We supply steering servos to a large manufacturer of radio-controlled race cars, who reopens our price every year. For its 1/12 scale electric cars we need a mini brushless steering servo.

1. Volume: 10,000 a year. It sells in the upper middle of the range. Torque and speed come first, but the cost must be able to fall, so buy catalogue items where you can.
2. Torque: 0.66 N m at 7.4 V and 0.53 N m at 6.0 V, for short duty. Speed: 60° in 0.09 s at 7.4 V. A fresh battery gives 8.4 V.
3. Travel: 60° each way. The steering link pushes with up to 66 N on a 10 mm horn.
4. Free play at the horn: half a degree at most.
5. Jammed steering must not burn it out, and a knock must not turn it past what it can sense.
6. Upright mounting: four rubber mounts with 4.3 mm necks, 5.5 mm apart across and 33.4 mm along. The spline's tip is 11.6 mm above their seats.
7. Flat mounting, on either side: two M2.5 screws 33.1 mm apart, 18.7 mm from the spline's tip. The output axis lies 6.5 mm above the chassis.
8. In both cases the output axis is 7.6 mm from the middle of the mounts, toward the lead.
9. Horn: standard 25-tooth spline, 5.9 mm across, 4 mm exposed, with an M3 screw.
10. Room: 44 mm long over everything but the loose lead, and 26 mm below the upright seats.
11. Mass: 32 g at most, with lead.
12. Dry, dusty tracks; no water rating.
13. Standard three-pin receiver plug; commands by pulses or two-way serial bus.
14. The maker moulds small precision parts. Its gear hobs begin at module 0.3.

**Design reasoning**

**What 13 mm of width allows**

The flat mounting decides more than any other need. The output axis must lie 6.5 mm above the chassis whichever side is down, so the two mounting faces are 13.0 mm apart and nothing may stand beyond them. Motor, gears and bearings all have to fit between those faces.

I stand the motor upright at one end and the output at the other, with the gears above and the angle sensor under the output shaft. A motor lying along the case would need a right-angle mesh, which is hard to set at this size.

A 12 mm motor, with 0.12 mm of play in its pocket, leaves walls of (13 - 12.12)/2 = 0.44 mm. That is too thin to mould over such a height. I take 11 mm by 15 mm, which leaves 0.94 mm at the deck and about 0.8 mm at the drafted mouth. It turns at 42,500 rpm unloaded at 7.4 V and gives 4 mN m at a stall current of 2.9 A. No catalogue motor has exactly this form, so a motor maker builds it to size.

**Five meshes**

The controller limits the current to 2.5 A, where the motor gives about 3.4 mN m. At 347:1 that is 1.18 N m before losses, so 0.66 N m needs an efficiency of 56%, or 89% a mesh. At 6.0 V the stall current falls to 2.35 A, and 0.53 N m needs 47%. For speed, 42,500/347 = 122 rpm, or 60° in 0.082 s, which leaves about 9% for friction. Much more ratio would miss the speed, and much less would miss the torque.

Four equal meshes would need 4.3:1 each, or 47 teeth against 11. At module 0.3 that last wheel is 14.1 mm across, wider than the servo. So there are five: 11/39 at module 0.15, 11/38 twice at 0.2, 11/31 at 0.25 and 11/32 at 0.3. The final wheel is 10.0 mm over its teeth.

The pins stand in a zigzag. In a straight line, output to motor would take 15.45 mm; this way it takes 14.7 mm. The first and third gears share a pin, and the second stands on a post over the motor pinion. The fourth wheel overlaps the final gear and runs beside a 4.3 mm neck in the output shaft, with 0.26 mm between them.

At stall the last mesh carries 0.66/0.0048 = 138 N on 4.2 mm of face. That is 109 MPa even before the tooth's form is counted, so the teeth are of case-hardening steel. I estimate up to 490 MPa at the roots. On the flanks of the last three meshes I estimate 1,600 to 1,800 MPa, which suits short stalls only. Four of the five meshes are finer than the maker's hobs. Each of the first four wheels is therefore metal injection moulded in one piece with the next pinion, then reamed and hardened, which also saves a press joint. Pinions are shifted out by 0.35 module, for stronger roots at 11 teeth.

Moulded teeth and moulded seats vary, so the meshes need backlash. The last has 0.025 mm, or 0.3° at the output by itself.

**Holding the output**

The link's 66 N acts at the spline's tip, above both bearings. With bearing centres 13.75 mm apart, the upper one takes 66 × 19.9/13.75 = 96 N from the link and about 77 N from the teeth. If both point the same way it carries about 170 N, and the lower one up to 100 N. I choose MR106 above and MR74 in the deck. Bearings of these sizes usually carry about 200 and 110 N standing, so the supplier's ratings must be confirmed. The neck, the thinnest solid part that carries the torque, sees 660/15.6 = 42 MPa in torsion.

The gears run greased on hardened pins of 1.0, 1.2 and 1.5 mm. The bores of the third and fourth gears are honed after hardening, to 0.01 mm of play. With 0.02 mm, as in the first two, the fourth would add 0.34° of free play at the output and the third 0.14°; this halves both. Brass bushes hold the pins' upper ends and take the upward thrust. The main pin has a bush at its foot too, while the first and second gears rest on greased rings of resin. The main pin loads each of its bushes with about 110 N. In the roof, where the resin stops short beside the third gear, that is 110/4.3 = 26 MPa.

A lug under the final gear meets the ends of a channel in the deck at 90° each way, well inside the sensor's 270°. At stall it presses with 660/3.9 = 170 N on about 0.72 × 3.5 mm, or 67 MPa. A separate stop pin would be one more piece, in a gear with little room for it.

The sensor is a 5 kilohm potentiometer. A contactless one would not wear, but it would sit close to the motor's turning magnet. The potentiometer's flatted acetal shaft is 0.04 mm tight in its socket, so nothing is lost there at a reversal.

**Three shells**

The case splits above and below the middle shell, which carries the deck, the motor's pocket and the flat-mounting lugs. All three shells are PBT with 30% glass, which is stiff and takes up little water. They weigh about 8 g; in aluminium they would weigh 14 g and put the servo at 34 g, over the limit. At 10,000 a year the moulds are worth having. They ask for draft of about half a degree and walls near 1 mm. The lugs' holes need two side slides in the middle shell's mould; the other two shells open straight.

The motor's 4 mm pilot is pressed into the deck, which fixes the first mesh, and two M1.4 screws keep it there. Four 1.4 × 25 mm screws pass from the bottom cover through the middle shell and reach at least 4.1 mm into the top case. The upright flanges are 1.9 mm thick. A sideways push of 66 N, 11.6 mm above the seats, puts about 70 N on each mount. With 3.2 mm of lever on half the flange's width that is 57 MPa at the root.

**Board, heat and lead**

The board lies just above the bottom cover, and the motor's pins are soldered straight through it. A 0.2 mm film and 0.15 mm of air keep the can off the copper. A foam pad on the cover presses the board up at the cable end.

The winding has 7.4/2.9 = 2.55 ohms, so 2.5 A makes 16 W of heat, far too much to last. The model has only the 2.5 A limit yet, so the controller must also be made to cut back to 0.6 A after about 2 s. That makes 0.9 W and still holds about 0.2 N m.

The three-core lead leaves through a soft grommet, which the notch squeezes on all sides. The potentiometer's three wires have a spare loop, so the board can be soldered beside the case.

**Putting it together**

The lower bearing goes into the deck, then the motor with its pinion, then the first and second gears. The output and fourth gears overlap, so they go down together in mesh, and the main pin follows through the fourth gear. The third gear and the top case close the train. Turned over, the servo gets its potentiometer, lead, board and cover, and last the four screws.

For service, taking out those screws frees the top case and gives access to the gears without unsoldering. The output gear then has to be pulled off the sensor's shaft and pressed back at neutral.

**Check against the brief**

- Volume and cost: the processes suit 10,000 a year; not costed, so where the price can fall must still be worked out. Bearings and plug are standard types; the motor is made to size, and the pins and case screws may need special lengths.
- Torque: to be tested at both voltages, since it rests on 56% and 47% efficiency.
- Speed: 0.082 s before friction and the rotor's run-up, which must still be worked out; to be tested.
- Travel: met, 60° each way inside stops at 90°.
- Link load: to be tested, with both bearings and the gear flanks as weak spots.
- Free play: missed. By estimate backlash gives 0.46° and play in the gears' bores 0.27°, together about 0.73°. Closer meshes would bind in some servos at these moulding tolerances. So before release the third, fourth and output gears need fuller teeth in graded sizes, matched to each case until the whole play is under half a degree. The steps between the grades have to be worked out from moulded parts. Whether the gears still turn freely then has to be tried on them too, and the sorting adds cost to every servo. The model still lacks these fuller, graded teeth.
- Jam: not met until the controller also cuts back to 0.6 A; then to be tested, above all the winding's temperature at 8.4 V.
- Knock: whether warm resin bears the stop's 67 MPa at stall must be worked out, and the blow of the spinning rotor is to be tested. If either is too much, the channel needs steel ends.
- Flat mounts, spline and horn screw: met. The holes are 33.1 mm apart and 35.1 - 16.4 = 18.7 mm from the spline's tip, with the axis 13.0/2 = 6.5 mm up. The spline has 25 teeth, 5.9 mm across, 35.1 - 31.1 = 4.0 mm exposed, and an M3 thread.
- Output axis: met, 7.6 mm from the middle of both sets of mounts, toward the lead.
- Upright mounts: the slots fit, but the rest is to be tested. The flat-mounting lugs lie 1.5 mm below the flanges, so the rubber collars there must be thinner than that, and the posts must fit into the 9 mm between the lugs. The buyer has yet to give us both sizes; if they don't fit, the lugs must be cut back.
- Room: met, with 39.6 of 44 mm over lug and grommet and 23.5 of 26 mm below the seats.
- Mass: about 28 g; to be weighed.
- Dust: the shells have lips but no gaskets, and a gap of (6.3 - 5.9)/2 = 0.2 mm round the spline leads to an open bearing. It needs a seal or shield there; to be tested.
- Plug: met, a Futaba J with three contacts at 2.54 mm. Both kinds of command: to be tested.

design.py (build123d, millimetres) builds the pieces and their assembly, and ends with product, the parts list, where each made piece names the folder of its shop programs. Part 1 of 2:

FILE: design.py
"""Mini brushless steering servo: three resin shells, five metal meshes, 25-tooth output spline."""
from math import acos, atan2, cos, degrees, pi, radians, sin, sqrt, tan

from build123d import *


# Case
LENGTH, WIDTH, HEIGHT = 27.2, 13.0, 30.5
CORNER_R = 1.0
DRAFT = 0.5
LOW_SEAM, HIGH_SEAM, SHOULDER = 2.7, 22.0, 29.7
TOP_LENGTH, TOP_DRAFT, TOP_STEP = 27.0, 0.8, 0.1  # the top case's broad faces lie a step behind the roots of its flanges
PAD_HALF, PAD_R, PAD_KNEE, PAD_TIP, PAD_NOSE = 6.05, 5.77, -9.9, -13.2, 1.1
PAD_SLOPE, NOSE_SLOPE, PAD_CORNER_R, PAD_EDGE_R = 0.2, 0.75, 0.8, 0.25
BOSS_D, BOSS_TOP, BOSS_SLOPE, BOSS_EDGE_R, SHAFT_HOLE_D = 11.3, 31.1, 0.1, 0.4, 6.3
TICK_STEP, TICK_FROM, TICK_LENGTH, TICK_WIDTH, TICK_DEPTH = 15, 6.3, 1.1, 0.6, 0.2
INDEX_WIDTH = 0.2
FLANGE_SPAN, FLANGE_Z, FLANGE_T, FLANGE_R, FLANGE_ROOT = 37.2, 23.5, 1.9, 1.7, 12.2
SLOT_PITCH, SLOT_SPAN, SLOT_D, SLOT_MOUTH = 5.5, 33.4, 4.3, 2.4
LUG_SPAN, LUG_Z, LUG_T, LUG_R = 39.0, 10.8, 2.0, 0.9
LUG_ROOT, LUG_STEP = 14.1, 0.25
LUG_HOLE_D, LUG_HOLE_SPAN, LUG_HOLE_Z = 2.8, 33.1, 16.4
COVER_BEVEL, COVER_BEVEL_HEIGHT, HEAD_RECESS = 0.4, 1.2, 3.1
HEAD_SEATS = {-1: 1.1, 1: 1.5}  # height of the screw seats at the motor end and at the cable end
SCREW_X, SCREW_Y = 5.0, 12.1
SCREW_D, SCREW_HEAD_D, SCREW_HEAD_H = 1.4, 2.6, 0.65
SCREW_LENGTH, SCREW_HOLE_D, PILOT_D, PILOT_TOP = 25, 1.55, 1.15, 27.4

# Rooms in the shells
FLOOR, DECK_UNDER, DECK, CEILING = 1.2, 19.4, 21.3, 28.7
LOW_ROOM = (5.45, 12.5, 12.5, 1.5)  # half width, reach to -y and to +y, radius of the screw posts
SENSOR_ROOM = (5.15, 0.5, 12.4, 1.6)
HIGH_ROOM = (5.35, 12.55, 12.7, 1.4)
MOULD_PLAY = 0.12  # across a fit between moulded faces
PRESS_GRIP, LEAD_IN, SHORT_LEAD = 0.02, 0.3, 0.2  # what a seat in resin is tight on steel; lead-ins of long and of short seats
LIP_T, LIP_PLAY, LOW_LIP_H, HIGH_LIP_H = 0.7, MOULD_PLAY / 2, 0.45, 0.7
RIB_X, RIB_Y, RIB_T = 4.5, 3.7, 0.8  # ribs in the top case, at which the upper lip ends
ROOM_R, FLOOR_R = 0.5, 0.3  # inside corners

# Gear train: module, pinion teeth, wheel teeth, and the mesh's backlash, which comes off the wheel
PRESSURE_ANGLE, SHIFT, TIP_CUT, ROOT_RISE = 20, 0.35, 0.05, 0.55  # in modules: pinions are shifted out and topped, wheels shifted in; height of the round root
MESH_1 = (0.15, 11, 39, 0.04)
MESH_2 = (0.2, 11, 38, 0.03)
MESH_3 = (0.2, 11, 38, 0.02)
MESH_4 = (0.25, 11, 31, 0.02)
MESH_5 = (0.3, 11, 32, 0.025)
MESHES = (MESH_1, MESH_2, MESH_3, MESH_4, MESH_5)
ROOT_ROOMS = (0.02, 0, 0.01, 0.01, 0.01)  # the round root of each mesh's pinion lies so much deeper, clear of the wheel's tips
SPANS = [module * (pinion + wheel) / 2 for module, pinion, wheel, _ in MESHES]
RATIOS = [wheel / pinion for _, pinion, wheel, _ in MESHES]
OUTPUT_Y = LENGTH / 2 - 6.0
MAIN_PIN_X, CENTRE_PIN_X = 1.0, -1.15  # the pins stand in a zigzag, which makes room for larger gears
OUTPUT_AT = Vector(0, OUTPUT_Y)
MAIN_PIN_AT = Vector(MAIN_PIN_X, OUTPUT_Y - sqrt(SPANS[4] ** 2 - MAIN_PIN_X ** 2))
CENTRE_PIN_AT = Vector(CENTRE_PIN_X, MAIN_PIN_AT.Y - sqrt(SPANS[3] ** 2 - (MAIN_PIN_X - CENTRE_PIN_X) ** 2))
MOTOR_Y = CENTRE_PIN_AT.Y - sqrt(SPANS[0] ** 2 - CENTRE_PIN_X ** 2)
MOTOR_AT = Vector(0, MOTOR_Y)
END_PIN_AT = CENTRE_PIN_AT + (MOTOR_AT - CENTRE_PIN_AT).normalized() * SPANS[1]
AXES = (MOTOR_AT, CENTRE_PIN_AT, END_PIN_AT, CENTRE_PIN_AT, MAIN_PIN_AT, OUTPUT_AT)  # in the order of the drive
MAIN_PIN_D, CENTRE_PIN_D, END_PIN_D = 1.5, 1.2, 1.0
MAIN_PIN_LENGTH, CENTRE_PIN_LENGTH, END_PIN_LENGTH, END_PIN_Z, PIN_SEAT_TOP = 11.8, 10.3, 7.2, 22.45, 29.8
END_PLAY, BORE_LEAD, TIP_ROOM = 0.05, 0.1, 0.2  # at each end of a gear; width of a bore's lead-in; round the tips of the teeth
# Compound gears: pin and its play in the bore, height of the underside, whole length, the wheel's face,
# and the plain hub at the pinion's end, which keeps the ends of the teeth off their neighbours
GEARS = {
    1: dict(pin=CENTRE_PIN_D, play=0.02, z=20.9, length=3.8, face=0.7, wheel_on_top=False, hub=0.2),
    2: dict(pin=END_PIN_D, play=0.02, z=23.6, length=5.0, face=0.8, wheel_on_top=False, hub=0.2),
    3: dict(pin=CENTRE_PIN_D, play=0.01, z=24.75, length=3.65, face=1.0, wheel_on_top=True, hub=0),
    4: dict(pin=MAIN_PIN_D, play=0.01, z=20.2, length=6.85, face=2.2, wheel_on_top=True, hub=0),
}
GEAR_FOOT = {n: gear["z"] - END_PLAY for n, gear in GEARS.items()}  # heights of the thrust faces under and over each gear
GEAR_HEAD = {n: gear["z"] + gear["length"] + END_PLAY for n, gear in GEARS.items()}
PINION_Z, PINION_LENGTH, SHAFT_FLAT, BOND_GAP = 20.3, 1.6, 0.1, 0.03  # motor pinion, bonded on the flatted shaft
POST_D, PINION_ROOM_D, PINION_ROOM_TOP = 3.8, 2.4, 22.05
GEAR_HUB_D, THRUST_D, THRUST_H = 1.8, 2.4, 0.2
BLOCK_Z, MAIN_BOSS_D, MAIN_BOSS_REACH = 27.35, 4.2, 0.6  # block round the upper bearing, and its boss round the main bush
# Brass bushes: bore, outside, length, then the ring or groove that anchors each in the resin: its diameter, start, crest and end
MAIN_BUSH = (MAIN_PIN_D, 2.2, 2.5, 2.1, 1.65, 1.9, 2.15)
PIN_BUSH = (CENTRE_PIN_D, 2.4, PIN_SEAT_TOP - GEAR_HEAD[3], 2.7, 0.45, 0.6, 1.0)
END_BUSH = (END_PIN_D, 2.2, PIN_SEAT_TOP - GEAR_HEAD[2], 2.5, 0.25, 0.4, 0.8)
BUSH_LEAD = 0.15
MAIN_PIN_Z = GEAR_FOOT[4] - MAIN_BUSH[2]
MAIN_FOOT = Location((MAIN_PIN_AT.X, MAIN_PIN_AT.Y, GEAR_FOOT[4]), (180, 0, 0))
CENTRE_FOOT, END_FOOT = Location((CENTRE_PIN_AT.X, CENTRE_PIN_AT.Y, DECK_UNDER)), Location((END_PIN_AT.X, END_PIN_AT.Y, END_PIN_Z))
MAIN_HEAD, CENTRE_HEAD, END_HEAD = (Location((AXES[n].X, AXES[n].Y, GEAR_HEAD[n])) for n in (4, 3, 2))

# Output
SPLINE_TEETH, SPLINE_D, SPLINE_ROOT_D, SPLINE_TOP = 25, 5.9, 5.3, 35.1  # Futaba 25T horn spline
SPLINE_LAND, SPLINE_TIP_D, SPLINE_CHAMFER = 0.16, 5.1, 0.6
HORN_SCREW_D, HORN_MOUTH_D = 3.0, 3.3  # M3 horn screw
HORN_THREAD, HORN_TAP_DRILL, HORN_HOLE = 5.0, 2.5, 6.5
UPPER_BEARING, UPPER_BEARING_Z, SEAT_PLAY = (6, 10, 2.5), 27.7, 0.01  # MR106
LOWER_BEARING, LOWER_BEARING_Z = (4, 7, 2), 14.2  # MR74
OUTPUT_FLOAT, GEAR_ROOM_D, GEAR_ROOM_Z = 0.1, 10.4, 20.0
FINAL_Z, FINAL_FACE = 20.3, 4.2
HUB_D, NECK_D, COLLAR_D, COLLAR_T = 4.8, 4.3, 6.8, 0.4
SOCKET_FLATS, SOCKET_DEPTH, SOCKET_GRIP = 1.5, 2.4, 0.04  # the socket is tight on the sensor's resin shaft, so that nothing is lost at a reversal
STOP_R, STOP_ARC, STOP_Z, STOP_TRAVEL, STOP_PLAY = 4.25, 40, 16.5, 90, 0.2  # lug under the final gear, and its channel
TRAVEL = 60  # each way, as commanded

# Motor, potentiometer, board
MOTOR_D, MOTOR_LENGTH, MOTOR_PILOT_D, MOTOR_PILOT_H, MOTOR_SHAFT_D = 11, 15, 4.0, 0.7, 0.8
MOTOR_SCREW_R, MOTOR_SCREW_LENGTH, SMALL_HEAD_D, SMALL_HEAD_H = 3.25, 3.5, 2.5, 0.5
MOTOR_SCREWS = [(CENTRE_PIN_AT - MOTOR_AT).normalized().rotate(Axis.Z, turn) * MOTOR_SCREW_R for turn in (90, -90)]  # from the motor's axis, square to its mesh
PHASE_PINS = [(x, MOTOR_Y + 3.4) for x in (-3, 0, 3)]
HALL_PINS = [(1.27 * k, MOTOR_Y - 3.8) for k in range(-2, 3)]
PHASE_PIN_D, HALL_PIN_D, MOTOR_PIN_LENGTH = 0.6, 0.4, 1.7
FILM_T, FILM_HOLE_PLAY, FILM_GAP = 0.2, 0.1, 0.15  # insulating film on the motor's end, and the air between it and the board
POT_SIZE, POT_H, POT_TOP, POT_PILOT_D, POT_SHAFT_D = 9.0, 3.6, LOWER_BEARING_Z - 0.9, 5.6, 2.2
POT_SCREWS, POT_EAR_T, POT_SCREW_LENGTH = [(x, OUTPUT_Y - 6.1) for x in (-3.1, 3.1)], 0.8, 4
POT_TAGS, POT_TAG_LENGTH = [(-3.2, OUTPUT_Y + y) for y in (-2.0, 0, 2.0)], 1.5
MIDDLE_CORING, SIDE_CORING = (3.2, 3.0, 0.6, 1.2, 17.0), (1.7, 4.15, 3.75, 19.0)  # pockets in the block over the potentiometer, each with its top last
BOARD_T, BOARD_PLAY = 0.8, 0.15
FILM_Z = DECK_UNDER - MOTOR_LENGTH - FILM_T
BOARD_TOP = FILM_Z - FILM_GAP
BOARD_Z = BOARD_TOP - BOARD_T
LEAD_PADS = [(x, 8.0) for x in (-1.8, 0, 1.8)]  # signal, plus, ground
POT_PADS = [(-4.0, y) for y in (6.3, 7.6, 8.9)]
LEAD_HOLE_D, POT_HOLE_D, PIN_HOLE_PLAY = 0.9, 0.6, 0.2
FOAM_PAD, FOAM_T, FOAM_Y, FOAM_SQUEEZE = (4.8, 2.4, 0.5), 2.0, 10.3, 0.3
FOAM_Z = BOARD_Z - (1 - FOAM_SQUEEZE) * FOAM_T

# Lead, grommet, plug, labels
CORE_D, LEAD_Z = 1.3, 6.5
SENSOR_WIRE_D, WIRE_BEND, WIRE_PITCH, WIRE_LOOP = 0.6, 2.0, 0.75, (4.3, 0.3)  # the spare length lies in a loop that reaches to this x and y
GROMMET_REACH, GROMMET_COLLAR = 6.5, (6.6, 4.0, 1.6)
SLEEVE_ROOT, SLEEVE_TIP = (5.8, 3.0), (5.4, 2.6)
GROMMET_NECK, GROMMET_FLANGE_T = (5.2, 2.6), 0.8
NOTCH, LEAD_GRIP = (4.9, 2.3), 0.15  # the notch squeezes the neck, and the sleeve is stretched over the lead
PLUG_SIZE, PLUG_PITCH, PLUG_BEVEL, PLUG_BEVEL_LENGTH = (7.8, 13.5, 2.6), 2.54, 0.6, 9.0  # Futaba J plug, for 0.64 square pins
KEY_SIZE, PLUG_AT, PLUG_TURN, PLUG_ROLL = (1.0, 8.0, 0.8), (-30.5, 1.2, 0.45), -40.5, -6
PLUG_DIMPLE = (1.0, 0.1)
CONTACT_SIZE, CONTACT_LENGTH, PLUG_NOSE = 1.7, 11.0, 1.0
LABEL_WIDTH, LABEL_BACK, LABEL_KNEE, LABEL_TIP, LABEL_R, LABEL_T = 10.2, -0.8, -8.4, -11.5, 0.6, 0.3
LABEL_RECESS, LABEL_EDGE_R = 0.2, 0.2
END_LABEL, END_LABEL_Z, END_LABEL_T = (10.6, 7.0, 0.9), 6.6, 0.1
TIE_AT, TIE_TURN, TIE_LOOP, TIE_WIDTH, TIE_T = (-16.9, 20.0, 3.75), -55, (6.0, 5.0, 1.5), 2.6, 0.25
TIE_WIRE_D, TIE_WIRE_END = 0.45, 1.2
TIE_TAILS = ([(-75, -6, 18.0, (0.5, 1.1, 0.55, 0.4))],
             [(-104, 22, 9.0, (0.5, 1.1, 0.55, 0.4)), (-92, 14, 12.5, (0.35, 0.4, 0.4, 1.3))])  # the stretches of each tail: turn, dip, length, half widths
# The lead's centre line round its hank, and at each place the way from the white core to the black
HANK = [((-1.0, 23.7, 6.0), (8, 2, -6)), ((-4.2, 25.1, 4.3), (3, -1, -9)), ((-8.0, 23.8, 3.3), (4, -7, -5)), ((-12.0, 21.7, 3.3), (4, -9, -1)), ((-17.1, 19.7, 3.7), (4, -9, 0)),
        ((-22.5, 17.3, 2.8), (5, -9, 0)), ((-27.3, 14.4, 1.4), (5, -8, 0)), ((-31.6, 11.2, 0.7), (6, -8, 0)), ((-35.1, 8.7, 2.0), (6, -8, 0)), ((-35.9, 8.0, 5.7), (6, -8, 0)),
        ((-33.4, 9.4, 8.4), (6, -8, 0)), ((-29.3, 11.8, 8.2), (5, -8, 0)), ((-23.3, 15.6, 6.5), (5, -8, 0)), ((-17.2, 19.3, 5.3), (5, -9, 0)), ((-12.2, 21.2, 6.4), (4, -8, -3)), ((-7.8, 21.8, 8.5), (4, -6, -6)),
        ((-3.3, 21.7, 10.5), (3, -3, -9)), ((1.4, 21.9, 11.0), (0, -2, -9)), ((5.0, 24.0, 8.9), (-3, -3, -9)), ((4.7, 27.4, 5.1), (-2, -5, -8)), ((1.5, 30.3, 2.8), (-1, -4, -9)),
        ((-2.9, 31.9, 2.6), (1, -4, -9)), ((-7.2, 30.3, 2.3), (5, -6, -6)), ((-12.0, 26.7, 1.8), (7, -7, -2)), ((-16.2, 21.6, 2.0), (8, -6, 0)), ((-18.9, 17.4, 1.6), (8, -6, 0))]

ON_FLOOR = (Align.CENTER, Align.CENTER, Align.MIN)
SIDES = (-1, 1)
PLUG_PLACE = Location(PLUG_AT, (0, 0, PLUG_TURN)) * Location((0, 0, 0), (0, PLUG_ROLL, 0))
OUTPUT_AXIS = Axis((0, OUTPUT_Y, 0), (0, 0, 1))
SCREWS = [(sx * SCREW_X, sy * SCREW_Y) for sy in SIDES for sx in SIDES]
SLOPE = tan(radians(DRAFT))


def level(z):
    return Plane.XY.offset(z)


def heading(start, end):
    """The angle from +x at which one axis is seen from another."""
    return degrees(atan2(end.Y - start.Y, end.X - start.X))


def end_face(z):
    """How far an end wall of the middle case stands from the centre at height z."""
    return LENGTH / 2 - abs(z - LUG_Z) * SLOPE


def rounded(z, width, length, radius, y=0.0):
    with BuildSketch(level(z)) as outline:
        with Locations((0, y)):
            RectangleRounded(width, length, radius)
    return outline.sketch


def discs(z, d, *centres):
    with BuildSketch(level(z)) as outline:
        with Locations(*centres):
            Circle(d / 2)
    return outline.sketch


def room_outline(z, room, inset=0.0):
    """The inside of a shell, between its four screw posts."""
    half, back, front, post = room
    with BuildSketch(level(z)) as outline:
        with Locations((0, (front - back) / 2)):
            Rectangle(2 * (half - inset), back + front - 2 * inset)
        with Locations(*[(sx * (SCREW_X + 2), sy * (SCREW_Y + 2)) for sx in SIDES for sy in SIDES]):
            RectangleRounded(2 * (post + inset + 2), 2 * (post + inset + 2), post + inset, mode=Mode.SUBTRACT)
        offset(amount=-ROOM_R)
        offset(amount=ROOM_R)
    return outline.sketch


def pad_outline(z, side_inset, nose_inset):
    """The long part of the pad on the top case, pointed over the motor."""
    half, knee, tip = PAD_HALF - side_inset, PAD_KNEE + nose_inset, PAD_TIP + nose_inset
    with BuildSketch(level(z)) as outline:
        Polygon((-half, OUTPUT_Y), (-half, knee), (-PAD_NOSE / 2, tip), (PAD_NOSE / 2, tip), (half, knee), (half, OUTPUT_Y), align=None)
        fillet(outline.vertices().sort_by(Axis.Y)[:-2], PAD_CORNER_R)
    return outline.sketch


def shield_outline(z, play=0.0):
    half = LABEL_WIDTH / 2 + play
    with BuildSketch(level(z)) as outline:
        Polygon((-half, LABEL_BACK + play), (-half, LABEL_KNEE - play / 2), (0, LABEL_TIP - play), (half, LABEL_KNEE - play / 2), (half, LABEL_BACK + play), align=None)
        fillet(outline.vertices(), LABEL_R)
    return outline.sketch


def toothed(z, module, teeth, shift, first, thinner=0.0, shorter=0.0, deeper=0.0):
    """Involute teeth with a full round root in each gap, the first of them so many degrees from +x."""
    pitch_r, pressure = module * teeth / 2, radians(PRESSURE_ANGLE)
    base_r, root_r, tip_r = pitch_r * cos(pressure), pitch_r + module * (shift - 1.25) - deeper, pitch_r + module * (shift + 1 - shorter)
    half = (module * (pi / 2 + 2 * shift * tan(pressure)) - thinner) / (2 * pitch_r) + tan(pressure) - pressure
    start_r = max(base_r, root_r + ROOT_RISE * module)
    radii = [start_r + (tip_r - start_r) * share for share in (0, 0.05, 0.25, 0.6, 1)]
    flank = [(r, half - tan(acos(base_r / r)) + acos(base_r / r)) for r in radii]
    foot, land = flank[0][1], flank[-1][1]
    with BuildSketch(level(z)) as outline:
        with BuildLine():
            for k in range(teeth):
                def at(r, turn):
                    whole = radians(first) + 2 * pi * k / teeth + turn
                    return r * cos(whole), r * sin(whole)
                for side in SIDES:
                    Spline(*[at(r, side * turn) for r, turn in flank])
                ThreePointArc(at(tip_r, -land), at(tip_r, 0), at(tip_r, land))
                ThreePointArc(at(start_r, foot), at(root_r, pi / teeth), at(start_r, 2 * pi / teeth - foot))
        make_face()
    return outline.sketch


def pinion_teeth(z, n):
    """The pinion of mesh n, with a tooth toward its wheel."""
    module, teeth, _, _ = MESHES[n - 1]
    return toothed(z, module, teeth, SHIFT, heading(AXES[n - 1], AXES[n]), shorter=TIP_CUT, deeper=ROOT_ROOMS[n - 1])


def wheel_teeth(z, n):
    """The wheel of mesh n, with a gap toward its pinion."""
    module, _, teeth, backlash = MESHES[n - 1]
    return toothed(z, module, teeth, -SHIFT, heading(AXES[n], AXES[n - 1]) + 180 / teeth, thinner=backlash)


def room_d(module, teeth, shift):
    """The diameter of the room in which a gear turns."""
    return module * (teeth + 2 + 2 * shift) + 2 * TIP_ROOM


def turned(points):
    """A half section (radius, height), to be revolved about z."""
    with BuildSketch(Plane.XZ) as section:
        Polygon(*points, align=None)
    return section.sketch


def stop_sector(z, y, radius, arc):
    """A sector centred on +y, with the same draft for the lug and for its channel."""
    grown = (z - STOP_Z) * SLOPE
    arc += 2 * degrees(grown / (LOWER_BEARING[1] / 2))
    with BuildSketch(level(z)) as outline:
        with BuildLine():
            rim = CenterArc((0, y), radius + grown, 90 - arc / 2, arc)
            Polyline(rim @ 1, (0, y), rim @ 0)
        make_face()
    return outline.sketch


def across_y(y, width, height, radius, z=0.0):
    """A rounded section square to y; it is extruded toward +y."""
    with BuildSketch(Plane((0, y, z), x_dir=(1, 0, 0), z_dir=(0, 1, 0))) as outline:
        RectangleRounded(width, height, radius)
    return outline.sketch


def bush_outside(bush):
    """The outside of a bush, as (radius, distance from its thrust face)."""
    _, outside, length, anchor_d, start, crest, end = bush
    r = outside / 2
    return [(r, 0), (r, start), (anchor_d / 2, crest), (r, end), (r, length - SHORT_LEAD), (r - SHORT_LEAD / 2, length)]


def bush_room(bush, place):
    """What a bush and the pin that it stands on keep free of resin."""
    with BuildPart() as room:
        revolve(turned([(0, 0), *bush_outside(bush), (0, bush[2])]), Axis.Z)
    return room.part.moved(place)


def make_top_case():
    bearing_top = UPPER_BEARING_Z + UPPER_BEARING[2] + OUTPUT_FLOAT
    bushes = [bush_room(MAIN_BUSH, MAIN_HEAD), bush_room(PIN_BUSH, CENTRE_HEAD), bush_room(END_BUSH, END_HEAD)]
    with BuildPart() as case:
        extrude(rounded(HIGH_SEAM, WIDTH - 2 * TOP_STEP, TOP_LENGTH, CORNER_R), SHOULDER - HIGH_SEAM, taper=TOP_DRAFT)
        fillet(case.edges().group_by(Axis.Z)[-1], 0.15)
        # Pad and boss
        loft([pad_outline(SHOULDER, 0, 0), pad_outline(HEIGHT, PAD_SLOPE, NOSE_SLOPE)], ruled=True)
        fillet(case.edges().group_by(Axis.Z)[-1].sort_by(Axis.Y)[:-1], PAD_EDGE_R)
        with BuildSketch(Plane.XZ.offset(-OUTPUT_Y)) as section:
            Polygon((0, SHOULDER - 0.2), (PAD_R, SHOULDER - 0.2), (PAD_R - 0.02, HEIGHT - 0.15), (BOSS_D / 2, HEIGHT - 0.05), (BOSS_D / 2 - BOSS_SLOPE, BOSS_TOP), (0, BOSS_TOP), align=None)
            fillet(section.vertices().group_by(Axis.Y)[-1].sort_by(Axis.X)[-1], BOSS_EDGE_R)
        revolve(axis=OUTPUT_AXIS)
        # Index ribs on both sides of the boss
        with BuildSketch(Plane.XZ.offset(-OUTPUT_Y)):
            foot, knee, crown = PAD_HALF + 0.2, PAD_HALF - 0.05, BOSS_D / 2 - 0.3
            Polygon((-foot, SHOULDER - 0.2), (foot, SHOULDER - 0.2), (knee, HEIGHT + 0.05), (crown, BOSS_TOP - 0.1), (-crown, BOSS_TOP - 0.1), (-knee, HEIGHT + 0.05), align=None)
        extrude(amount=INDEX_WIDTH / 2, both=True)
        # Mounting flanges with their open slots
        with BuildSketch(level(HIGH_SEAM)):
            RectangleRounded(WIDTH, TOP_LENGTH, CORNER_R)
            Rectangle(WIDTH, 2 * FLANGE_ROOT, mode=Mode.SUBTRACT)
        extrude(amount=FLANGE_Z - HIGH_SEAM)
        with BuildSketch(level(FLANGE_Z)):
            RectangleRounded(WIDTH, FLANGE_SPAN, FLANGE_R)
            Rectangle(WIDTH, 2 * FLANGE_ROOT, mode=Mode.SUBTRACT)
            with GridLocations(SLOT_PITCH, SLOT_SPAN, 2, 2):
                Circle(SLOT_D / 2, mode=Mode.SUBTRACT)
            with GridLocations(SLOT_PITCH, FLANGE_SPAN, 2, 2):
                Rectangle(SLOT_MOUTH, SLOT_D, mode=Mode.SUBTRACT)
        extrude(amount=FLANGE_T)
        # Angle ticks and the label's recess
        with BuildSketch(level(HEIGHT)):
            with Locations((0, OUTPUT_Y)):
                with PolarLocations(TICK_FROM + TICK_LENGTH / 2, 7, -90 - 3 * TICK_STEP, 7 * TICK_STEP):
                    Rectangle(TICK_LENGTH, TICK_WIDTH)
                with Locations((0, -TICK_FROM - TICK_LENGTH / 2 - 0.2)):
                    Rectangle(1.5 * TICK_WIDTH, TICK_LENGTH + 0.4)
        extrude(amount=-TICK_DEPTH, mode=Mode.SUBTRACT)
        extrude(shield_outline(HEIGHT, 0.1), -LABEL_RECESS, mode=Mode.SUBTRACT)
        # Gear room
        loft([room_outline(z, HIGH_ROOM, (z - HIGH_SEAM) * SLOPE) for z in (HIGH_SEAM, CEILING)], ruled=True, mode=Mode.SUBTRACT)
        fillet(case.edges().filter_by_position(Axis.Z, CEILING - 0.01, CEILING + 0.01), FLOOR_R)
        # Block round the upper bearing, with a boss that embraces the main bush and stops short of the third wheel
        with BuildSketch(level(BLOCK_Z)):
            with Locations(Location(MAIN_PIN_AT, heading(MAIN_PIN_AT, CENTRE_PIN_AT))):
                Circle(MAIN_BOSS_D / 2)
                with Locations((MAIN_BOSS_REACH, 0)):
                    Rectangle(MAIN_BOSS_D, MAIN_BOSS_D, align=(Align.MIN, Align.CENTER), mode=Mode.SUBTRACT)
            with Locations((0, MAIN_PIN_AT.Y)):
                Rectangle(2 * HIGH_ROOM[0] + 0.4, HIGH_ROOM[2] + 0.2 - MAIN_PIN_AT.Y, align=(Align.CENTER, Align.MIN))
        extrude(amount=CEILING - BLOCK_Z)
        # Ribs that brace the block and meet the ends of the middle case's lip
        with BuildSketch(level(HIGH_SEAM)):
            reach = HIGH_ROOM[0] + 0.2 - RIB_X
            with Locations(*[(side * (RIB_X + reach / 2), RIB_Y + RIB_T / 2) for side in SIDES]):
                Rectangle(reach, RIB_T)
        extrude(amount=BLOCK_Z - HIGH_SEAM, taper=-DRAFT)
        # Room for the final gear, bearing seat with a lead-in, relief over the inner ring, shaft hole
        seat_r = (UPPER_BEARING[1] + SEAT_PLAY) / 2
        with BuildSketch(Plane.XZ.offset(-OUTPUT_Y)):
            Polygon((0, HIGH_SEAM), (GEAR_ROOM_D / 2 + (GEARS[3]["z"] - HIGH_SEAM) * SLOPE, HIGH_SEAM), (GEAR_ROOM_D / 2, GEARS[3]["z"]), (seat_r + BORE_LEAD, BLOCK_Z), (seat_r, BLOCK_Z + LEAD_IN), (seat_r, bearing_top),
                    (seat_r - 0.8, bearing_top), (seat_r - 1.0, bearing_top + 0.15), (SHAFT_HOLE_D / 2, bearing_top + 0.15), (SHAFT_HOLE_D / 2, BOSS_TOP), (0, BOSS_TOP), align=None)
        revolve(axis=OUTPUT_AXIS, mode=Mode.SUBTRACT)
        # Room of the three moulded-in bushes, whose faces take the gears' thrust; screw pilots with a lead-in
        add(bushes, mode=Mode.SUBTRACT)
        extrude(discs(HIGH_SEAM, PILOT_D, *SCREWS), PILOT_TOP - HIGH_SEAM, mode=Mode.SUBTRACT)
        with Locations(*[(x, y, HIGH_SEAM) for x, y in SCREWS]):
            Cone(SCREW_HOLE_D / 2, PILOT_D / 2, LEAD_IN, align=ON_FLOOR, mode=Mode.SUBTRACT)
    return case.part


def make_middle_case():
    lip_top, lug_x = HIGH_SEAM + HIGH_LIP_H, WIDTH / 2 - LUG_T
    lug_lean = (HIGH_SEAM - LUG_Z) * SLOPE
    post_top, first_floor = GEAR_FOOT[2] - THRUST_H, GEAR_FOOT[1] - THRUST_H
    inserts = [bush_room(MAIN_BUSH, MAIN_FOOT), CENTRE_FOOT * make_centre_pin(), END_FOOT * make_end_pin()]
    with BuildPart() as case:
        # Flat broad faces; the end walls lean in from the underside of the lugs
        loft([rounded(z, WIDTH, 2 * end_face(z), CORNER_R) for z in (LOW_SEAM, LUG_Z, HIGH_SEAM)], ruled=True)
        # Side lugs, stepped in at the root
        with BuildPart() as lugs:
            with BuildSketch(Plane.YZ.offset(lug_x)):
                with Locations((0, (LUG_Z + HIGH_SEAM) / 2)):
                    RectangleRounded(LUG_SPAN, HIGH_SEAM - LUG_Z, LUG_R)
                with GridLocations(LUG_HOLE_SPAN, 0, 2, 1), Locations((0, LUG_HOLE_Z)):
                    Circle(LUG_HOLE_D / 2, mode=Mode.SUBTRACT)
            extrude(amount=LUG_T)
            with BuildSketch(level(LUG_Z)):
                Polygon((WIDTH / 2, -LUG_ROOT - LUG_STEP), (WIDTH / 2, LUG_ROOT + LUG_STEP), (WIDTH / 2 - LUG_STEP, LUG_ROOT), (WIDTH / 2 - LUG_STEP, -LUG_ROOT), align=None)
            extrude(amount=HIGH_SEAM - LUG_Z, mode=Mode.SUBTRACT)
            with BuildSketch(Plane.XZ):
                Polygon((lug_x, LUG_Z), (lug_x + lug_lean, HIGH_SEAM), (lug_x, HIGH_SEAM), align=None)
            extrude(amount=LUG_SPAN / 2, both=True, mode=Mode.SUBTRACT)
            mirror(about=Plane.YZ)
        # Lip that locates the top case, and the sunk gear deck
        with BuildSketch(level(HIGH_SEAM)):
            add(room_outline(0, HIGH_ROOM, LIP_PLAY))
            with Locations((0, RIB_Y - LIP_PLAY)):
                Rectangle(WIDTH, LENGTH, align=(Align.CENTER, Align.MIN), mode=Mode.SUBTRACT)
        extrude(amount=HIGH_LIP_H)
        chamfer(case.edges().group_by(Axis.Z)[-1], LEAD_IN)
        with BuildSketch(level(DECK)):
            add(room_outline(0, HIGH_ROOM, LIP_PLAY + LIP_T))
            with Locations(OUTPUT_AT):
                Rectangle(WIDTH, LENGTH, align=(Align.CENTER, Align.MIN), mode=Mode.SUBTRACT)
        extrude(amount=lip_top - DECK, mode=Mode.SUBTRACT)
        # Post of the second gear, over the motor pinion
        with BuildSketch(level(DECK)):
            with Locations((END_PIN_AT + MOTOR_AT) / 2):
                SlotCenterToCenter((END_PIN_AT - MOTOR_AT).length, POST_D, rotation=heading(MOTOR_AT, END_PIN_AT))
        extrude(amount=post_top - DECK, taper=1)
        # Wells for the first wheel, the fourth pinion and the final gear; thrust bosses
        extrude(discs(first_floor, room_d(MESH_1[0], MESH_1[2], -SHIFT), CENTRE_PIN_AT), post_top - first_floor, taper=-1, mode=Mode.SUBTRACT)
        for d, place in ((room_d(MESH_5[0], MESH_5[1], SHIFT), MAIN_PIN_AT), (GEAR_ROOM_D, OUTPUT_AT)):
            extrude(discs(GEAR_ROOM_Z, d, place), lip_top - GEAR_ROOM_Z, taper=-DRAFT, mode=Mode.SUBTRACT)
        extrude(discs(post_top, THRUST_D, END_PIN_AT), THRUST_H)
        extrude(discs(first_floor, THRUST_D, CENTRE_PIN_AT), THRUST_H)
        # Bay for the board, which bears on the step above it; the sensor's room; the motor's pocket
        depth = DECK_UNDER - LOW_SEAM
        extrude(room_outline(LOW_SEAM, LOW_ROOM), BOARD_TOP - LOW_SEAM, mode=Mode.SUBTRACT)
        loft([room_outline(z, SENSOR_ROOM, (z - BOARD_TOP) * SLOPE) for z in (BOARD_TOP, POT_TOP)], ruled=True, mode=Mode.SUBTRACT)
        extrude(discs(LOW_SEAM, MOTOR_D + MOULD_PLAY + 2 * depth * SLOPE, (0, MOTOR_Y)), depth, taper=DRAFT, mode=Mode.SUBTRACT)
        # Seat of the potentiometer, with play, so that its shaft centres it
        extrude(discs(POT_TOP, PILOT_D, *POT_SCREWS), POT_SCREW_LENGTH - POT_EAR_T + 0.5, mode=Mode.SUBTRACT)
        extrude(discs(POT_TOP, POT_PILOT_D + MOULD_PLAY, OUTPUT_AT), LOWER_BEARING_Z - POT_TOP, mode=Mode.SUBTRACT)
        # Press seat of the lower bearing, at the foot of a bore with a lead-in
        seat_r, seat_top, bore_r = (LOWER_BEARING[1] - PRESS_GRIP) / 2, LOWER_BEARING_Z + LOWER_BEARING[2], (LOWER_BEARING[1] + MOULD_PLAY / 2) / 2
        mouth_r = bore_r + (GEAR_ROOM_Z - seat_top) * SLOPE
        with BuildSketch(Plane.XZ.offset(-OUTPUT_Y)):
            Polygon((0, LOWER_BEARING_Z), (seat_r, LOWER_BEARING_Z), (seat_r, seat_top - LEAD_IN), (bore_r, seat_top), (mouth_r, GEAR_ROOM_Z - LEAD_IN), (mouth_r + LEAD_IN, GEAR_ROOM_Z), (0, GEAR_ROOM_Z), align=None)
        revolve(axis=OUTPUT_AXIS, mode=Mode.SUBTRACT)
        # Channel whose ends the stop lug meets a quarter turn from neutral
        loft([stop_sector(z, OUTPUT_Y, STOP_R + STOP_PLAY, 2 * STOP_TRAVEL + STOP_ARC) for z in (seat_top, GEAR_ROOM_Z)], ruled=True, mode=Mode.SUBTRACT)
        # Coring that keeps the block round them thin
        width, length, radius, y, top = MIDDLE_CORING
        loft([rounded(POT_TOP + h, width - 2 * h * SLOPE, length - 2 * h * SLOPE, radius, y) for h in (0, top - POT_TOP)], ruled=True, mode=Mode.SUBTRACT)
        d, x, y, top = SIDE_CORING
        extrude(discs(POT_TOP, d, *[(side * x, y) for side in SIDES]), top - POT_TOP, taper=DRAFT, mode=Mode.SUBTRACT)
        # Press seat of the motor's pilot, which fixes the first mesh; pinion room and screw holes
        extrude(discs(DECK_UNDER, MOTOR_PILOT_D - PRESS_GRIP, MOTOR_AT), MOTOR_PILOT_H + END_PLAY, mode=Mode.SUBTRACT)
        with Locations((0, MOTOR_Y, DECK_UNDER)):
            Cone(MOTOR_PILOT_D / 2 + SHORT_LEAD, (MOTOR_PILOT_D - PRESS_GRIP) / 2, SHORT_LEAD, align=ON_FLOOR, mode=Mode.SUBTRACT)
        extrude(discs(DECK_UNDER, PINION_ROOM_D, MOTOR_AT), PINION_ROOM_TOP - DECK_UNDER, mode=Mode.SUBTRACT)
        extrude(discs(DECK_UNDER, SCREW_HOLE_D, *[MOTOR_AT + place for place in MOTOR_SCREWS]), DECK - DECK_UNDER, mode=Mode.SUBTRACT)
        # Room of the moulded-in main bush, centre pin and end pin
        add(inserts, mode=Mode.SUBTRACT)
        # Holes for the case screws, drafted both ways from half height
        half = (HIGH_SEAM - LOW_SEAM) / 2
        for way in SIDES:
            extrude(discs(LOW_SEAM + half, SCREW_HOLE_D, *SCREWS), way * half, taper=-DRAFT, mode=Mode.SUBTRACT)
        # Notch for the grommet
        notch = LEAD_Z + NOTCH[1] / 2 - LOW_SEAM
        with BuildSketch(Plane.XZ.offset(-LENGTH / 2)) as gap:
            with Locations((0, LOW_SEAM)):
                Trapezoid(NOTCH[0] + 2 * notch * SLOPE, notch, 90 - DRAFT, align=(Align.CENTER, Align.MIN))
            fillet(gap.vertices().group_by(Axis.Y)[-1], 0.5)
        extrude(amount=1.5, mode=Mode.SUBTRACT)
    return case.part


def make_bottom_cover():
    with BuildPart() as cover:
        extrude(rounded(COVER_BEVEL_HEIGHT, WIDTH, LENGTH, CORNER_R), LOW_SEAM - COVER_BEVEL_HEIGHT)
        extrude(rounded(COVER_BEVEL_HEIGHT, WIDTH, LENGTH, CORNER_R), -COVER_BEVEL_HEIGHT, taper=degrees(COVER_BEVEL / COVER_BEVEL_HEIGHT))
        fillet(cover.edges().group_by(Axis.Z)[0], 0.4)
        # Corner recesses for the screw heads
        for end, seat in HEAD_SEATS.items():
            with BuildSketch():
                with Locations(*[(side * WIDTH / 2, end * LENGTH / 2) for side in SIDES]):
                    RectangleRounded(2 * HEAD_RECESS, 2 * HEAD_RECESS, HEAD_RECESS / 2)
            extrude(amount=seat, mode=Mode.SUBTRACT)
        # Lip that enters the middle case, and the hollow inside it
        extrude(room_outline(LOW_SEAM, LOW_ROOM, LIP_PLAY), LOW_LIP_H)
        chamfer(cover.edges().group_by(Axis.Z)[-1], SHORT_LEAD)
        extrude(room_outline(FLOOR, LOW_ROOM, LIP_PLAY + LIP_T), LOW_SEAM + LOW_LIP_H - FLOOR, mode=Mode.SUBTRACT)
        fillet(cover.faces().filter_by_position(Axis.Z, FLOOR - 0.01, FLOOR + 0.01).sort_by(SortBy.AREA)[-1].edges(), FLOOR_R)
        # Tongue that closes the notch under the grommet
        with BuildSketch(level(LOW_SEAM)):
            with Locations((0, LOW_ROOM[2] - LIP_PLAY)):
                Rectangle(NOTCH[0] - MOULD_PLAY / 2, end_face(LOW_SEAM) - LOW_ROOM[2] + LIP_PLAY, align=(Align.CENTER, Align.MIN))
        extrude(amount=LEAD_Z - NOTCH[1] / 2 - LOW_SEAM)
        # Seat of the foam pad
        extrude(rounded(FLOOR, FOAM_PAD[0] + 0.4, FOAM_PAD[1] + 1.0, FOAM_PAD[2], FOAM_Y + 0.2), FOAM_Z - FLOOR)
        extrude(discs(0, SCREW_HOLE_D, *SCREWS), LOW_SEAM, mode=Mode.SUBTRACT)
    return cover.part


def spline_outline(z):
    """V serrations, drawn a little taller than the shaft, which gives them their tips."""
    step, land = 360 / SPLINE_TEETH, degrees(SPLINE_LAND / SPLINE_D)
    corners = ((SPLINE_D + 0.02, -land), (SPLINE_D + 0.02, land), (SPLINE_ROOT_D, step / 2 - land / 2), (SPLINE_ROOT_D, step / 2 + land / 2))
    with BuildSketch(level(z)) as outline:
        Polygon(*[Vector(d / 2, 0).rotate(Axis.Z, 90 + k * step + turn) for k in range(SPLINE_TEETH) for d, turn in corners], align=None)
    return outline.sketch


def flatted(z, play):
    """Section of the potentiometer's shaft."""
    with BuildSketch(level(z)) as outline:
        Circle((POT_SHAFT_D + play) / 2)
        Rectangle(2 * POT_SHAFT_D, SOCKET_FLATS + play, mode=Mode.INTERSECT)
    return outline.sketch


def make_output_gear(stock=0.0):
    """With stock, it is the moulded blank: journals and tip left over size, and the horn screw's hole only cored."""
    lower_r, upper_r = LOWER_BEARING[0] / 2 + stock, UPPER_BEARING[0] / 2 + stock
    hub_z, collar_z, journal_top = LOWER_BEARING_Z + LOWER_BEARING[2], UPPER_BEARING_Z - COLLAR_T, UPPER_BEARING_Z + UPPER_BEARING[2]
    spline_z = journal_top + LEAD_IN
    with BuildPart() as gear:
        # Spline, chamfered at its tip
        extrude(spline_outline(spline_z), SPLINE_TOP + stock - spline_z)
        revolve(turned([(SPLINE_D / 2, spline_z), (SPLINE_D / 2, SPLINE_TOP - SPLINE_CHAMFER), (SPLINE_TIP_D / 2, SPLINE_TOP), (SPLINE_TIP_D / 2, SPLINE_TOP + 1), (SPLINE_D, SPLINE_TOP + 1), (SPLINE_D, spline_z)]), Axis.Z, mode=Mode.SUBTRACT)
        # Journals, hub, the neck that the fourth wheel runs in, and the final gear
        revolve(turned([(0, LOWER_BEARING_Z), (lower_r - LEAD_IN, LOWER_BEARING_Z), (lower_r, LOWER_BEARING_Z + LEAD_IN), (lower_r, hub_z), (HUB_D / 2, hub_z), (HUB_D / 2, FINAL_Z), (NECK_D / 2, FINAL_Z),
                        (NECK_D / 2, collar_z), (COLLAR_D / 2, collar_z), (COLLAR_D / 2, UPPER_BEARING_Z), (upper_r, UPPER_BEARING_Z), (upper_r, journal_top), (SPLINE_D / 2 + 0.01, spline_z), (0, spline_z)]), Axis.Z)
        extrude(wheel_teeth(FINAL_Z, 5), FINAL_FACE)
        # Stop lug, and the socket for the potentiometer's shaft
        loft([stop_sector(z, 0, STOP_R, STOP_ARC) for z in (STOP_Z, FINAL_Z)], ruled=True)
        extrude(flatted(LOWER_BEARING_Z, -SOCKET_GRIP), SOCKET_DEPTH, mode=Mode.SUBTRACT)
        with Locations((0, 0, LOWER_BEARING_Z)):
            Cone(POT_SHAFT_D / 2 + SHORT_LEAD, SOCKET_FLATS / 2 - 0.05, 0.5, align=ON_FLOOR, mode=Mode.SUBTRACT)
        # Tapped hole for the horn screw, its thread drawn as a plain bore
        if stock:
            extrude(discs(SPLINE_TOP + stock, HORN_TAP_DRILL - 0.2, (0, 0)), 0.2 - HORN_HOLE, taper=DRAFT, mode=Mode.SUBTRACT)
        else:
            with Locations((0, 0, SPLINE_TOP)):
                CounterSinkHole(HORN_SCREW_D / 2, HORN_MOUTH_D / 2, HORN_THREAD, 90)
                Hole(HORN_TAP_DRILL / 2, HORN_HOLE)
            with Locations(Location((0, 0, SPLINE_TOP - HORN_HOLE), (180, 0, 0))):
                Cone(HORN_TAP_DRILL / 2, 0, HORN_TAP_DRILL / 2 / tan(radians(59)), align=ON_FLOOR, mode=Mode.SUBTRACT)
    return gear.part


def bore_section(d, length, stock):
    """A bore with a lead-in at both ends; the stock is left between them."""
    r, lead = d / 2 - stock, LEAD_IN * (1 + stock / BORE_LEAD)
    return turned([(0, 0), (d / 2 + BORE_LEAD, 0), (r, lead), (r, length - lead), (d / 2 + BORE_LEAD, length), (0, length)])


def compound_gear(n, stock=0.0):
    """The wheel of mesh n and the next pinion in one piece, with so much stock a side left in the bore."""
    # The shop's hobs begin at module 0.3, so the pair is moulded together instead of being hobbed and pressed
    size = GEARS[n]
    length, face, hub = size["length"], size["face"], size["hub"]
    with BuildPart() as gear:
        extrude(wheel_teeth(length - face if size["wheel_on_top"] else 0, n), face)
        extrude(pinion_teeth(0 if size["wheel_on_top"] else face, n + 1), length - face - hub)
        if hub:
            extrude(discs(length - hub, GEAR_HUB_D, (0, 0)), hub)
        revolve(bore_section(size["pin"] + size["play"], length, stock), Axis.Z, mode=Mode.SUBTRACT)
    return gear.part


def make_first_gear():
    return compound_gear(1)


def make_second_gear():
    return compound_gear(2)


def make_third_gear():
    return compound_gear(3)


def make_fourth_gear():
    return compound_gear(4)


def shaft_end(z, play):
    """Section of the motor's shaft at its flat."""
    with BuildSketch(level(z)) as outline:
        Circle((MOTOR_SHAFT_D + play) / 2)
        with Locations(((MOTOR_SHAFT_D + play) / 2 - SHAFT_FLAT, 0)):
            Rectangle(MOTOR_SHAFT_D, MOTOR_SHAFT_D, align=(Align.MIN, Align.CENTER), mode=Mode.SUBTRACT)
    return outline.sketch


def make_motor_pinion():
    with BuildPart() as pinion:
        extrude(pinion_teeth(0, 1), PINION_LENGTH)
        extrude(shaft_end(0, BOND_GAP), PINION_LENGTH, mode=Mode.SUBTRACT)
        Cone(MOTOR_SHAFT_D / 2 + BORE_LEAD, MOTOR_SHAFT_D / 2 - 1.5 * SHAFT_FLAT, 2.5 * BORE_LEAD, align=ON_FLOOR, mode=Mode.SUBTRACT)
    return pinion.part


def bush(size):
    """The thrust face is at z = 0, and the pin is a push fit in the bore."""
    bore_r, length = size[0] / 2, size[2]
    with BuildPart() as sleeve:
        revolve(turned([(bore_r + BUSH_LEAD, 0), *bush_outside(size), (bore_r, length), (bore_r, BUSH_LEAD)]), Axis.Z)
    return sleeve.part


def make_main_bush():
    return bush(MAIN_BUSH)


def make_pin_bush():
    return bush(PIN_BUSH)


def make_end_bush():
    return bush(END_BUSH)


def make_grommet():
    """Built in place along y, with the lead's centre at z = 0."""
    outside, inside = end_face(LEAD_Z) + 0.02, SENSOR_ROOM[2] - 0.05
    width, height, collar = GROMMET_COLLAR
    with BuildPart() as grommet:
        extrude(across_y(inside - GROMMET_FLANGE_T, width, height, 0.6), GROMMET_FLANGE_T)
        extrude(across_y(inside, *GROMMET_NECK, 0.5), outside - inside)
        extrude(across_y(outside, width, height, 0.6), collar)
        fillet(grommet.edges().group_by(Axis.Y)[-1], 0.25)
        loft([across_y(outside + collar, *SLEEVE_ROOT, 1.2), across_y(LENGTH / 2 + GROMMET_REACH, *SLEEVE_TIP, 1.1)], ruled=True)
        fillet(grommet.edges().group_by(Axis.Y)[-1], 0.3)
        with BuildSketch(Plane.XZ):
            SlotOverall(3 * CORE_D - LEAD_GRIP, CORE_D - LEAD_GRIP)
        extrude(amount=-LENGTH, mode=Mode.SUBTRACT)
    return grommet.part

def make_control_board():
    with BuildPart() as board:
        extrude(room_outline(0, LOW_ROOM, BOARD_PLAY), BOARD_T)
        for d, places in ((PHASE_PIN_D + PIN_HOLE_PLAY, PHASE_PINS), (HALL_PIN_D + PIN_HOLE_PLAY, HALL_PINS), (LEAD_HOLE_D, LEAD_PADS), (POT_HOLE_D, POT_PADS)):
            with Locations(*places):
                Hole(d / 2)
    return board.part


def motor_pins():
    """Diameters of the motor's pins, each with their places from its axis."""
    return [(d, [(x, y - MOTOR_Y) for x, y in places]) for d, places in ((PHASE_PIN_D, PHASE_PINS), (HALL_PIN_D, HALL_PINS))]


def make_motor_insulator():
    """Self-adhesive film that keeps the motor's can off the board's tracks, rings and solder."""
    with BuildPart() as film:
        extrude(discs(0, MOTOR_D, (0, 0)), FILM_T)
        for d, places in motor_pins():
            with Locations(*places):
                Hole((d + FILM_HOLE_PLAY) / 2)
    return film.part


def make_foam_pad():
    with BuildPart() as pad:
        extrude(rounded(0, *FOAM_PAD), FOAM_T)
    return pad.part


def make_top_label():
    with BuildPart() as label:
        extrude(shield_outline(0), LABEL_T)
        fillet(label.edges().group_by(Axis.Z)[-1], LABEL_EDGE_R)
    return label.part


def make_end_label():
    with BuildPart() as label:
        extrude(rounded(0, *END_LABEL), END_LABEL_T)
    return label.part


def make_motor_stator():
    """Origin in the middle of the mounting face."""
    with BuildPart() as stator:
        extrude(discs(0, MOTOR_D, (0, 0)), -MOTOR_LENGTH)
        chamfer(stator.edges().filter_by(GeomType.CIRCLE), 0.3)
        extrude(discs(0, MOTOR_PILOT_D, (0, 0)), MOTOR_PILOT_H)
        revolve(turned([(0, MOTOR_PILOT_H), (0, 0.8 - MOTOR_LENGTH), (0.43, 0.8 - MOTOR_LENGTH), (0.43, 2.3 - MOTOR_LENGTH), (2.7, 2.3 - MOTOR_LENGTH), (2.7, -2.3), (0.43, -2.3), (0.43, MOTOR_PILOT_H)]), Axis.Z, mode=Mode.SUBTRACT)
        extrude(discs(0, SCREW_D, *MOTOR_SCREWS), -2.15, mode=Mode.SUBTRACT)
        for d, places in motor_pins():
            extrude(discs(-MOTOR_LENGTH, d, *places), -MOTOR_PIN_LENGTH)
    return stator.part


def make_motor_rotor():
    with BuildPart() as rotor:
        extrude(discs(0.9 - MOTOR_LENGTH, MOTOR_SHAFT_D, (0, 0)), MOTOR_LENGTH - 0.9 + PINION_Z - DECK_UNDER)
        extrude(shaft_end(PINION_Z - DECK_UNDER, 0), PINION_LENGTH)
        extrude(discs(2.35 - MOTOR_LENGTH, 5.0, (0, 0)), MOTOR_LENGTH - 4.7)
    return rotor.part


def make_potentiometer_body():
    """Origin in the middle of the mounting face."""
    ears = [(x, y - OUTPUT_Y) for x, y in POT_SCREWS]
    with BuildPart() as body:
        extrude(discs(0, POT_SIZE, (0, 0)), -POT_H)
        with BuildSketch():
            with Locations((0, -4.5)):
                RectangleRounded(POT_SIZE - 0.2, 5.8, 1.3)
            with Locations(*ears):
                Circle(SCREW_HOLE_D / 2, mode=Mode.SUBTRACT)
        extrude(amount=-POT_EAR_T)
        extrude(discs(0, POT_PILOT_D, (0, 0)), 0.6)
        chamfer(body.edges().group_by(Axis.Z)[-1], LEAD_IN)
        revolve(turned([(0, 0.6), (0, 0.8 - POT_H), (3.4, 0.8 - POT_H), (3.4, -1.2), (POT_SHAFT_D / 2 + 0.03, -1.2), (POT_SHAFT_D / 2 + 0.03, 0.6)]), Axis.Z, mode=Mode.SUBTRACT)
        with BuildSketch(level(-POT_H)):
            with Locations(*[(x, y - OUTPUT_Y) for x, y in POT_TAGS]):
                Rectangle(0.3, 0.8)
        extrude(amount=-POT_TAG_LENGTH)
    return body.part


def make_potentiometer_shaft():
    shoulder = LOWER_BEARING_Z - POT_TOP - 0.15
    with BuildPart() as shaft:
        extrude(discs(0.85 - POT_H, 6.4, (0, 0)), POT_H - 2.1)
        extrude(discs(-1.25, POT_SHAFT_D, (0, 0)), 1.25 + shoulder)
        extrude(flatted(shoulder, 0), SOCKET_DEPTH - 0.1)
        chamfer(shaft.edges().group_by(Axis.Z)[-1], LEAD_IN)
    return shaft.part


def inner_ring(bore, outside, width):
    with BuildPart() as ring:
        extrude(discs(0, bore + 0.3 * (outside - bore), (0, 0)), width)
        Hole(bore / 2)
    return ring.part


def outer_ring(bore, outside, width):
    # Balls and cage are one band, sunk below both faces
    r, land, band = outside / 2, outside / 2 - 0.13 * (outside - bore), (bore + 0.3 * (outside - bore)) / 2 + 0.04
    with BuildPart() as ring:
        revolve(turned([(land, 0), (r - 0.1, 0), (r, 0.1), (r, width - 0.1), (r - 0.1, width), (land, width), (land, width - 0.2), (band, width - 0.2), (band, 0.2), (land, 0.2)]), Axis.Z)
    return ring.part


def make_upper_inner_ring():
    return inner_ring(*UPPER_BEARING)


def make_upper_outer_ring():
    return outer_ring(*UPPER_BEARING)


def make_lower_inner_ring():
    return inner_ring(*LOWER_BEARING)


def make_lower_outer_ring():
    return outer_ring(*LOWER_BEARING)


def pin(d, length):
    with BuildPart() as dowel:
        Cylinder(d / 2, length, align=ON_FLOOR)
        chamfer(dowel.edges().filter_by(GeomType.CIRCLE), 0.1 * d)
    return dowel.part


def make_main_pin():
    return pin(MAIN_PIN_D, MAIN_PIN_LENGTH)


def make_centre_pin():
    return pin(CENTRE_PIN_D, CENTRE_PIN_LENGTH)


def make_end_pin():
    return pin(END_PIN_D, END_PIN_LENGTH)


def screw(length, head_d, head_h):
    """A 1.4 mm pan-head screw with a cross recess."""
    with BuildPart() as blank:
        extrude(discs(0, head_d, (0, 0)), head_h)
        fillet(blank.edges().group_by(Axis.Z)[-1], 0.6 * head_h)
        extrude(discs(0, SCREW_D, (0, 0)), -length)
        chamfer(blank.edges().group_by(Axis.Z)[0], 0.2)
        for plane in (Plane.XZ, Plane.YZ):
            with BuildSketch(plane):
                Polygon((-0.28 * head_d, head_h), (-0.15, -0.1), (0.15, -0.1), (0.28 * head_d, head_h), align=None)
            extrude(amount=0.16, both=True, mode=Mode.SUBTRACT)
    return blank.part


def make_case_screw():
    return screw(SCREW_LENGTH, SCREW_HEAD_D, SCREW_HEAD_H)


def make_motor_screw():
    return screw(MOTOR_SCREW_LENGTH, SMALL_HEAD_D, SMALL_HEAD_H)


def make_sensor_screw():
    return screw(POT_SCREW_LENGTH, SMALL_HEAD_D, SMALL_HEAD_H)


def make_plug_housing():
    """The mating face is at y = 0, and the wires leave toward +y."""
    width, length, height = PLUG_SIZE
    with BuildPart() as plug:
        Box(width, length, height, align=(Align.CENTER, Align.MIN, Align.MIN))
        with BuildSketch(Plane.XZ):
            with Locations(*[(side * width / 2, height) for side in SIDES]):
                RegularPolygon(PLUG_BEVEL, 4)
        extrude(amount=-PLUG_BEVEL_LENGTH, mode=Mode.SUBTRACT)
        extrude(discs(height, PLUG_DIMPLE[0], (0, length / 2)), -PLUG_DIMPLE[1], taper=45, mode=Mode.SUBTRACT)
        # Keying rib beside the signal contact
        with BuildSketch(level(0.3)):
            Polygon((-width / 2, 0), (-width / 2, KEY_SIZE[1]), (-width / 2 - KEY_SIZE[0], KEY_SIZE[1] - 0.6), (-width / 2 - KEY_SIZE[0], 0.8), align=None)
        extrude(amount=KEY_SIZE[2])
        # Funnelled pin entries, contact rooms, and latch windows underneath
        with BuildSketch(Plane.XZ):
            with Locations((0, height / 2)), GridLocations(PLUG_PITCH, 0, 3, 1):
                Rectangle(1.8, 1.8)
        extrude(amount=-0.5, taper=42, mode=Mode.SUBTRACT)
        with Locations((0, 0, height / 2)), GridLocations(PLUG_PITCH, 0, 3, 1):
            Box(0.9, 2 * PLUG_NOSE, 0.9, mode=Mode.SUBTRACT)
        with Locations((0, PLUG_NOSE, height / 2)), GridLocations(PLUG_PITCH, 0, 3, 1):
            Box(CONTACT_SIZE, length, CONTACT_SIZE, align=(Align.CENTER, Align.MIN, Align.CENTER), mode=Mode.SUBTRACT)
        with Locations((0, 4.5, 0)), GridLocations(PLUG_PITCH, 0, 3, 1):
            Box(1.3, 3.0, height / 2, mode=Mode.SUBTRACT)
    return plug.part


def make_plug_contact():
    with BuildPart() as contact:
        Box(CONTACT_SIZE, CONTACT_LENGTH, CONTACT_SIZE, align=(Align.CENTER, Align.MIN, Align.CENTER))
        Box(0.7, 6.0, 0.7, align=(Align.CENTER, Align.MIN, Align.CENTER), mode=Mode.SUBTRACT)
        with BuildSketch(Plane.XZ.offset(-CONTACT_LENGTH)):
            Circle(CORE_D / 2 + 0.03)
        extrude(amount=3.5, mode=Mode.SUBTRACT)
    return contact.part


def make_twist_tie():
    """A foil band round the hank, which runs along y, with its twist and two tails on top."""
    width, height, radius = TIE_LOOP
    knot = Vector(-width / 4, 0, height / 2)
    with BuildPart() as tie:
        extrude(across_y(-TIE_WIDTH / 2, width + 2 * TIE_T, height + 2 * TIE_T, radius + TIE_T), TIE_WIDTH)
        for k in range(3):
            with BuildSketch(Plane(knot + Vector(-0.15 * k, 0, 0.5 * k - 0.2))):
                SlotOverall(2.2 - 0.2 * k, 1.3, rotation=55 * k)
            extrude(amount=0.6)
        for tail in TIE_TAILS:
            start = knot + Vector(0, 0, 0.7)
            for turn, dip, length, halves in tail:
                strip = Plane(Location(start, (0, 0, turn)) * Location((0, 0, 0), (0, dip, 0)))
                edge = [(share * length, half) for share, half in zip((0, 0.18, 0.4, 1), halves)]
                with BuildSketch(strip):
                    Polygon(*[(x, -y) for x, y in edge], *edge[::-1], align=None)
                extrude(amount=TIE_T)
                start = strip.from_local_coords((length - 0.3, 0, 0))
            # The wire core stands out of the tail's end
            with BuildSketch(Plane(strip.from_local_coords((length - TIE_WIRE_END, 0, TIE_T / 2)), z_dir=strip.x_dir)):
                Circle(TIE_WIRE_D / 2)
            extrude(amount=2 * TIE_WIRE_END)
        extrude(across_y(-TIE_WIDTH / 2, width, height, radius), TIE_WIDTH, mode=Mode.SUBTRACT)
    return tie.part


def lead_cores():
    """The three cores, signal, plus and ground, each as (point, direction) from the board to the plug."""
    along, into_plug = Vector(0, 1, 0), Vector(0, -1, 0).rotate(Axis.Z, PLUG_TURN)
    cores = []
    for k, pad in zip((-1, 0, 1), LEAD_PADS):
        inside, outside = (Vector(k * CORE_D, y, LEAD_Z) for y in (SENSOR_ROOM[2] - GROMMET_FLANGE_T, LENGTH / 2 + GROMMET_REACH))
        entry, crimp = ((PLUG_PLACE * Location((k * PLUG_PITCH, y, PLUG_SIZE[2] / 2))).position for y in (PLUG_SIZE[1], PLUG_NOSE + CONTACT_LENGTH - 1))
        hank = Spline(outside, *[Vector(point) + Vector(across).normalized() * k * CORE_D for point, across in HANK], entry)
        cores.append([(Vector(*pad, BOARD_TOP), Vector(0, 1, 2).normalized()), (inside, along), (outside, along),
                      *[(hank @ (n / 32), hank % (n / 32)) for n in range(1, 32)], (entry, into_plug), (crimp, into_plug)])
    return cores


def sensor_wires():
    """Each leaves its tag sideways and winds down once round the sensor's room: 25 mm or more, so that the board can be soldered beside the case."""
    (far, near), r, tag_z = WIRE_LOOP, WIRE_BEND, POT_TOP - POT_H - POT_TAG_LENGTH + SENSOR_WIRE_D
    across, along = Vector(1, 0, 0), Vector(0, 1, 0)
    wires = []
    for k, ((tag_x, tag_y), (x, y)) in enumerate(zip(POT_TAGS, POT_PADS)):
        high, low = tag_z - (2 - k) * WIRE_PITCH, BOARD_TOP + r + k * WIRE_PITCH
        wires.append([((tag_x, tag_y, tag_z), across), ((far - r, tag_y, high), across), ((far, tag_y - r, high), -along), ((far, near + r, high), -along), ((far - r, near, high), -across),
                      ((x + r, near, low), -across), ((x, near + r, low), along), ((x, y - low + BOARD_TOP, low), along), ((x, y, BOARD_TOP), (0, 0, -1))])
    return wires


def cable(d, finish, route):
    return {"d": d, "finish": finish, "through": [["case", [round(v, 2) for v in point], [round(v, 3) for v in way]] for point, way in route]}


if __name__ == "__main__":
    case_screw, motor_screw, sensor_screw, contact = make_case_screw(), make_motor_screw(), make_sensor_screw(), make_plug_contact()
    main_bush = make_main_bush()
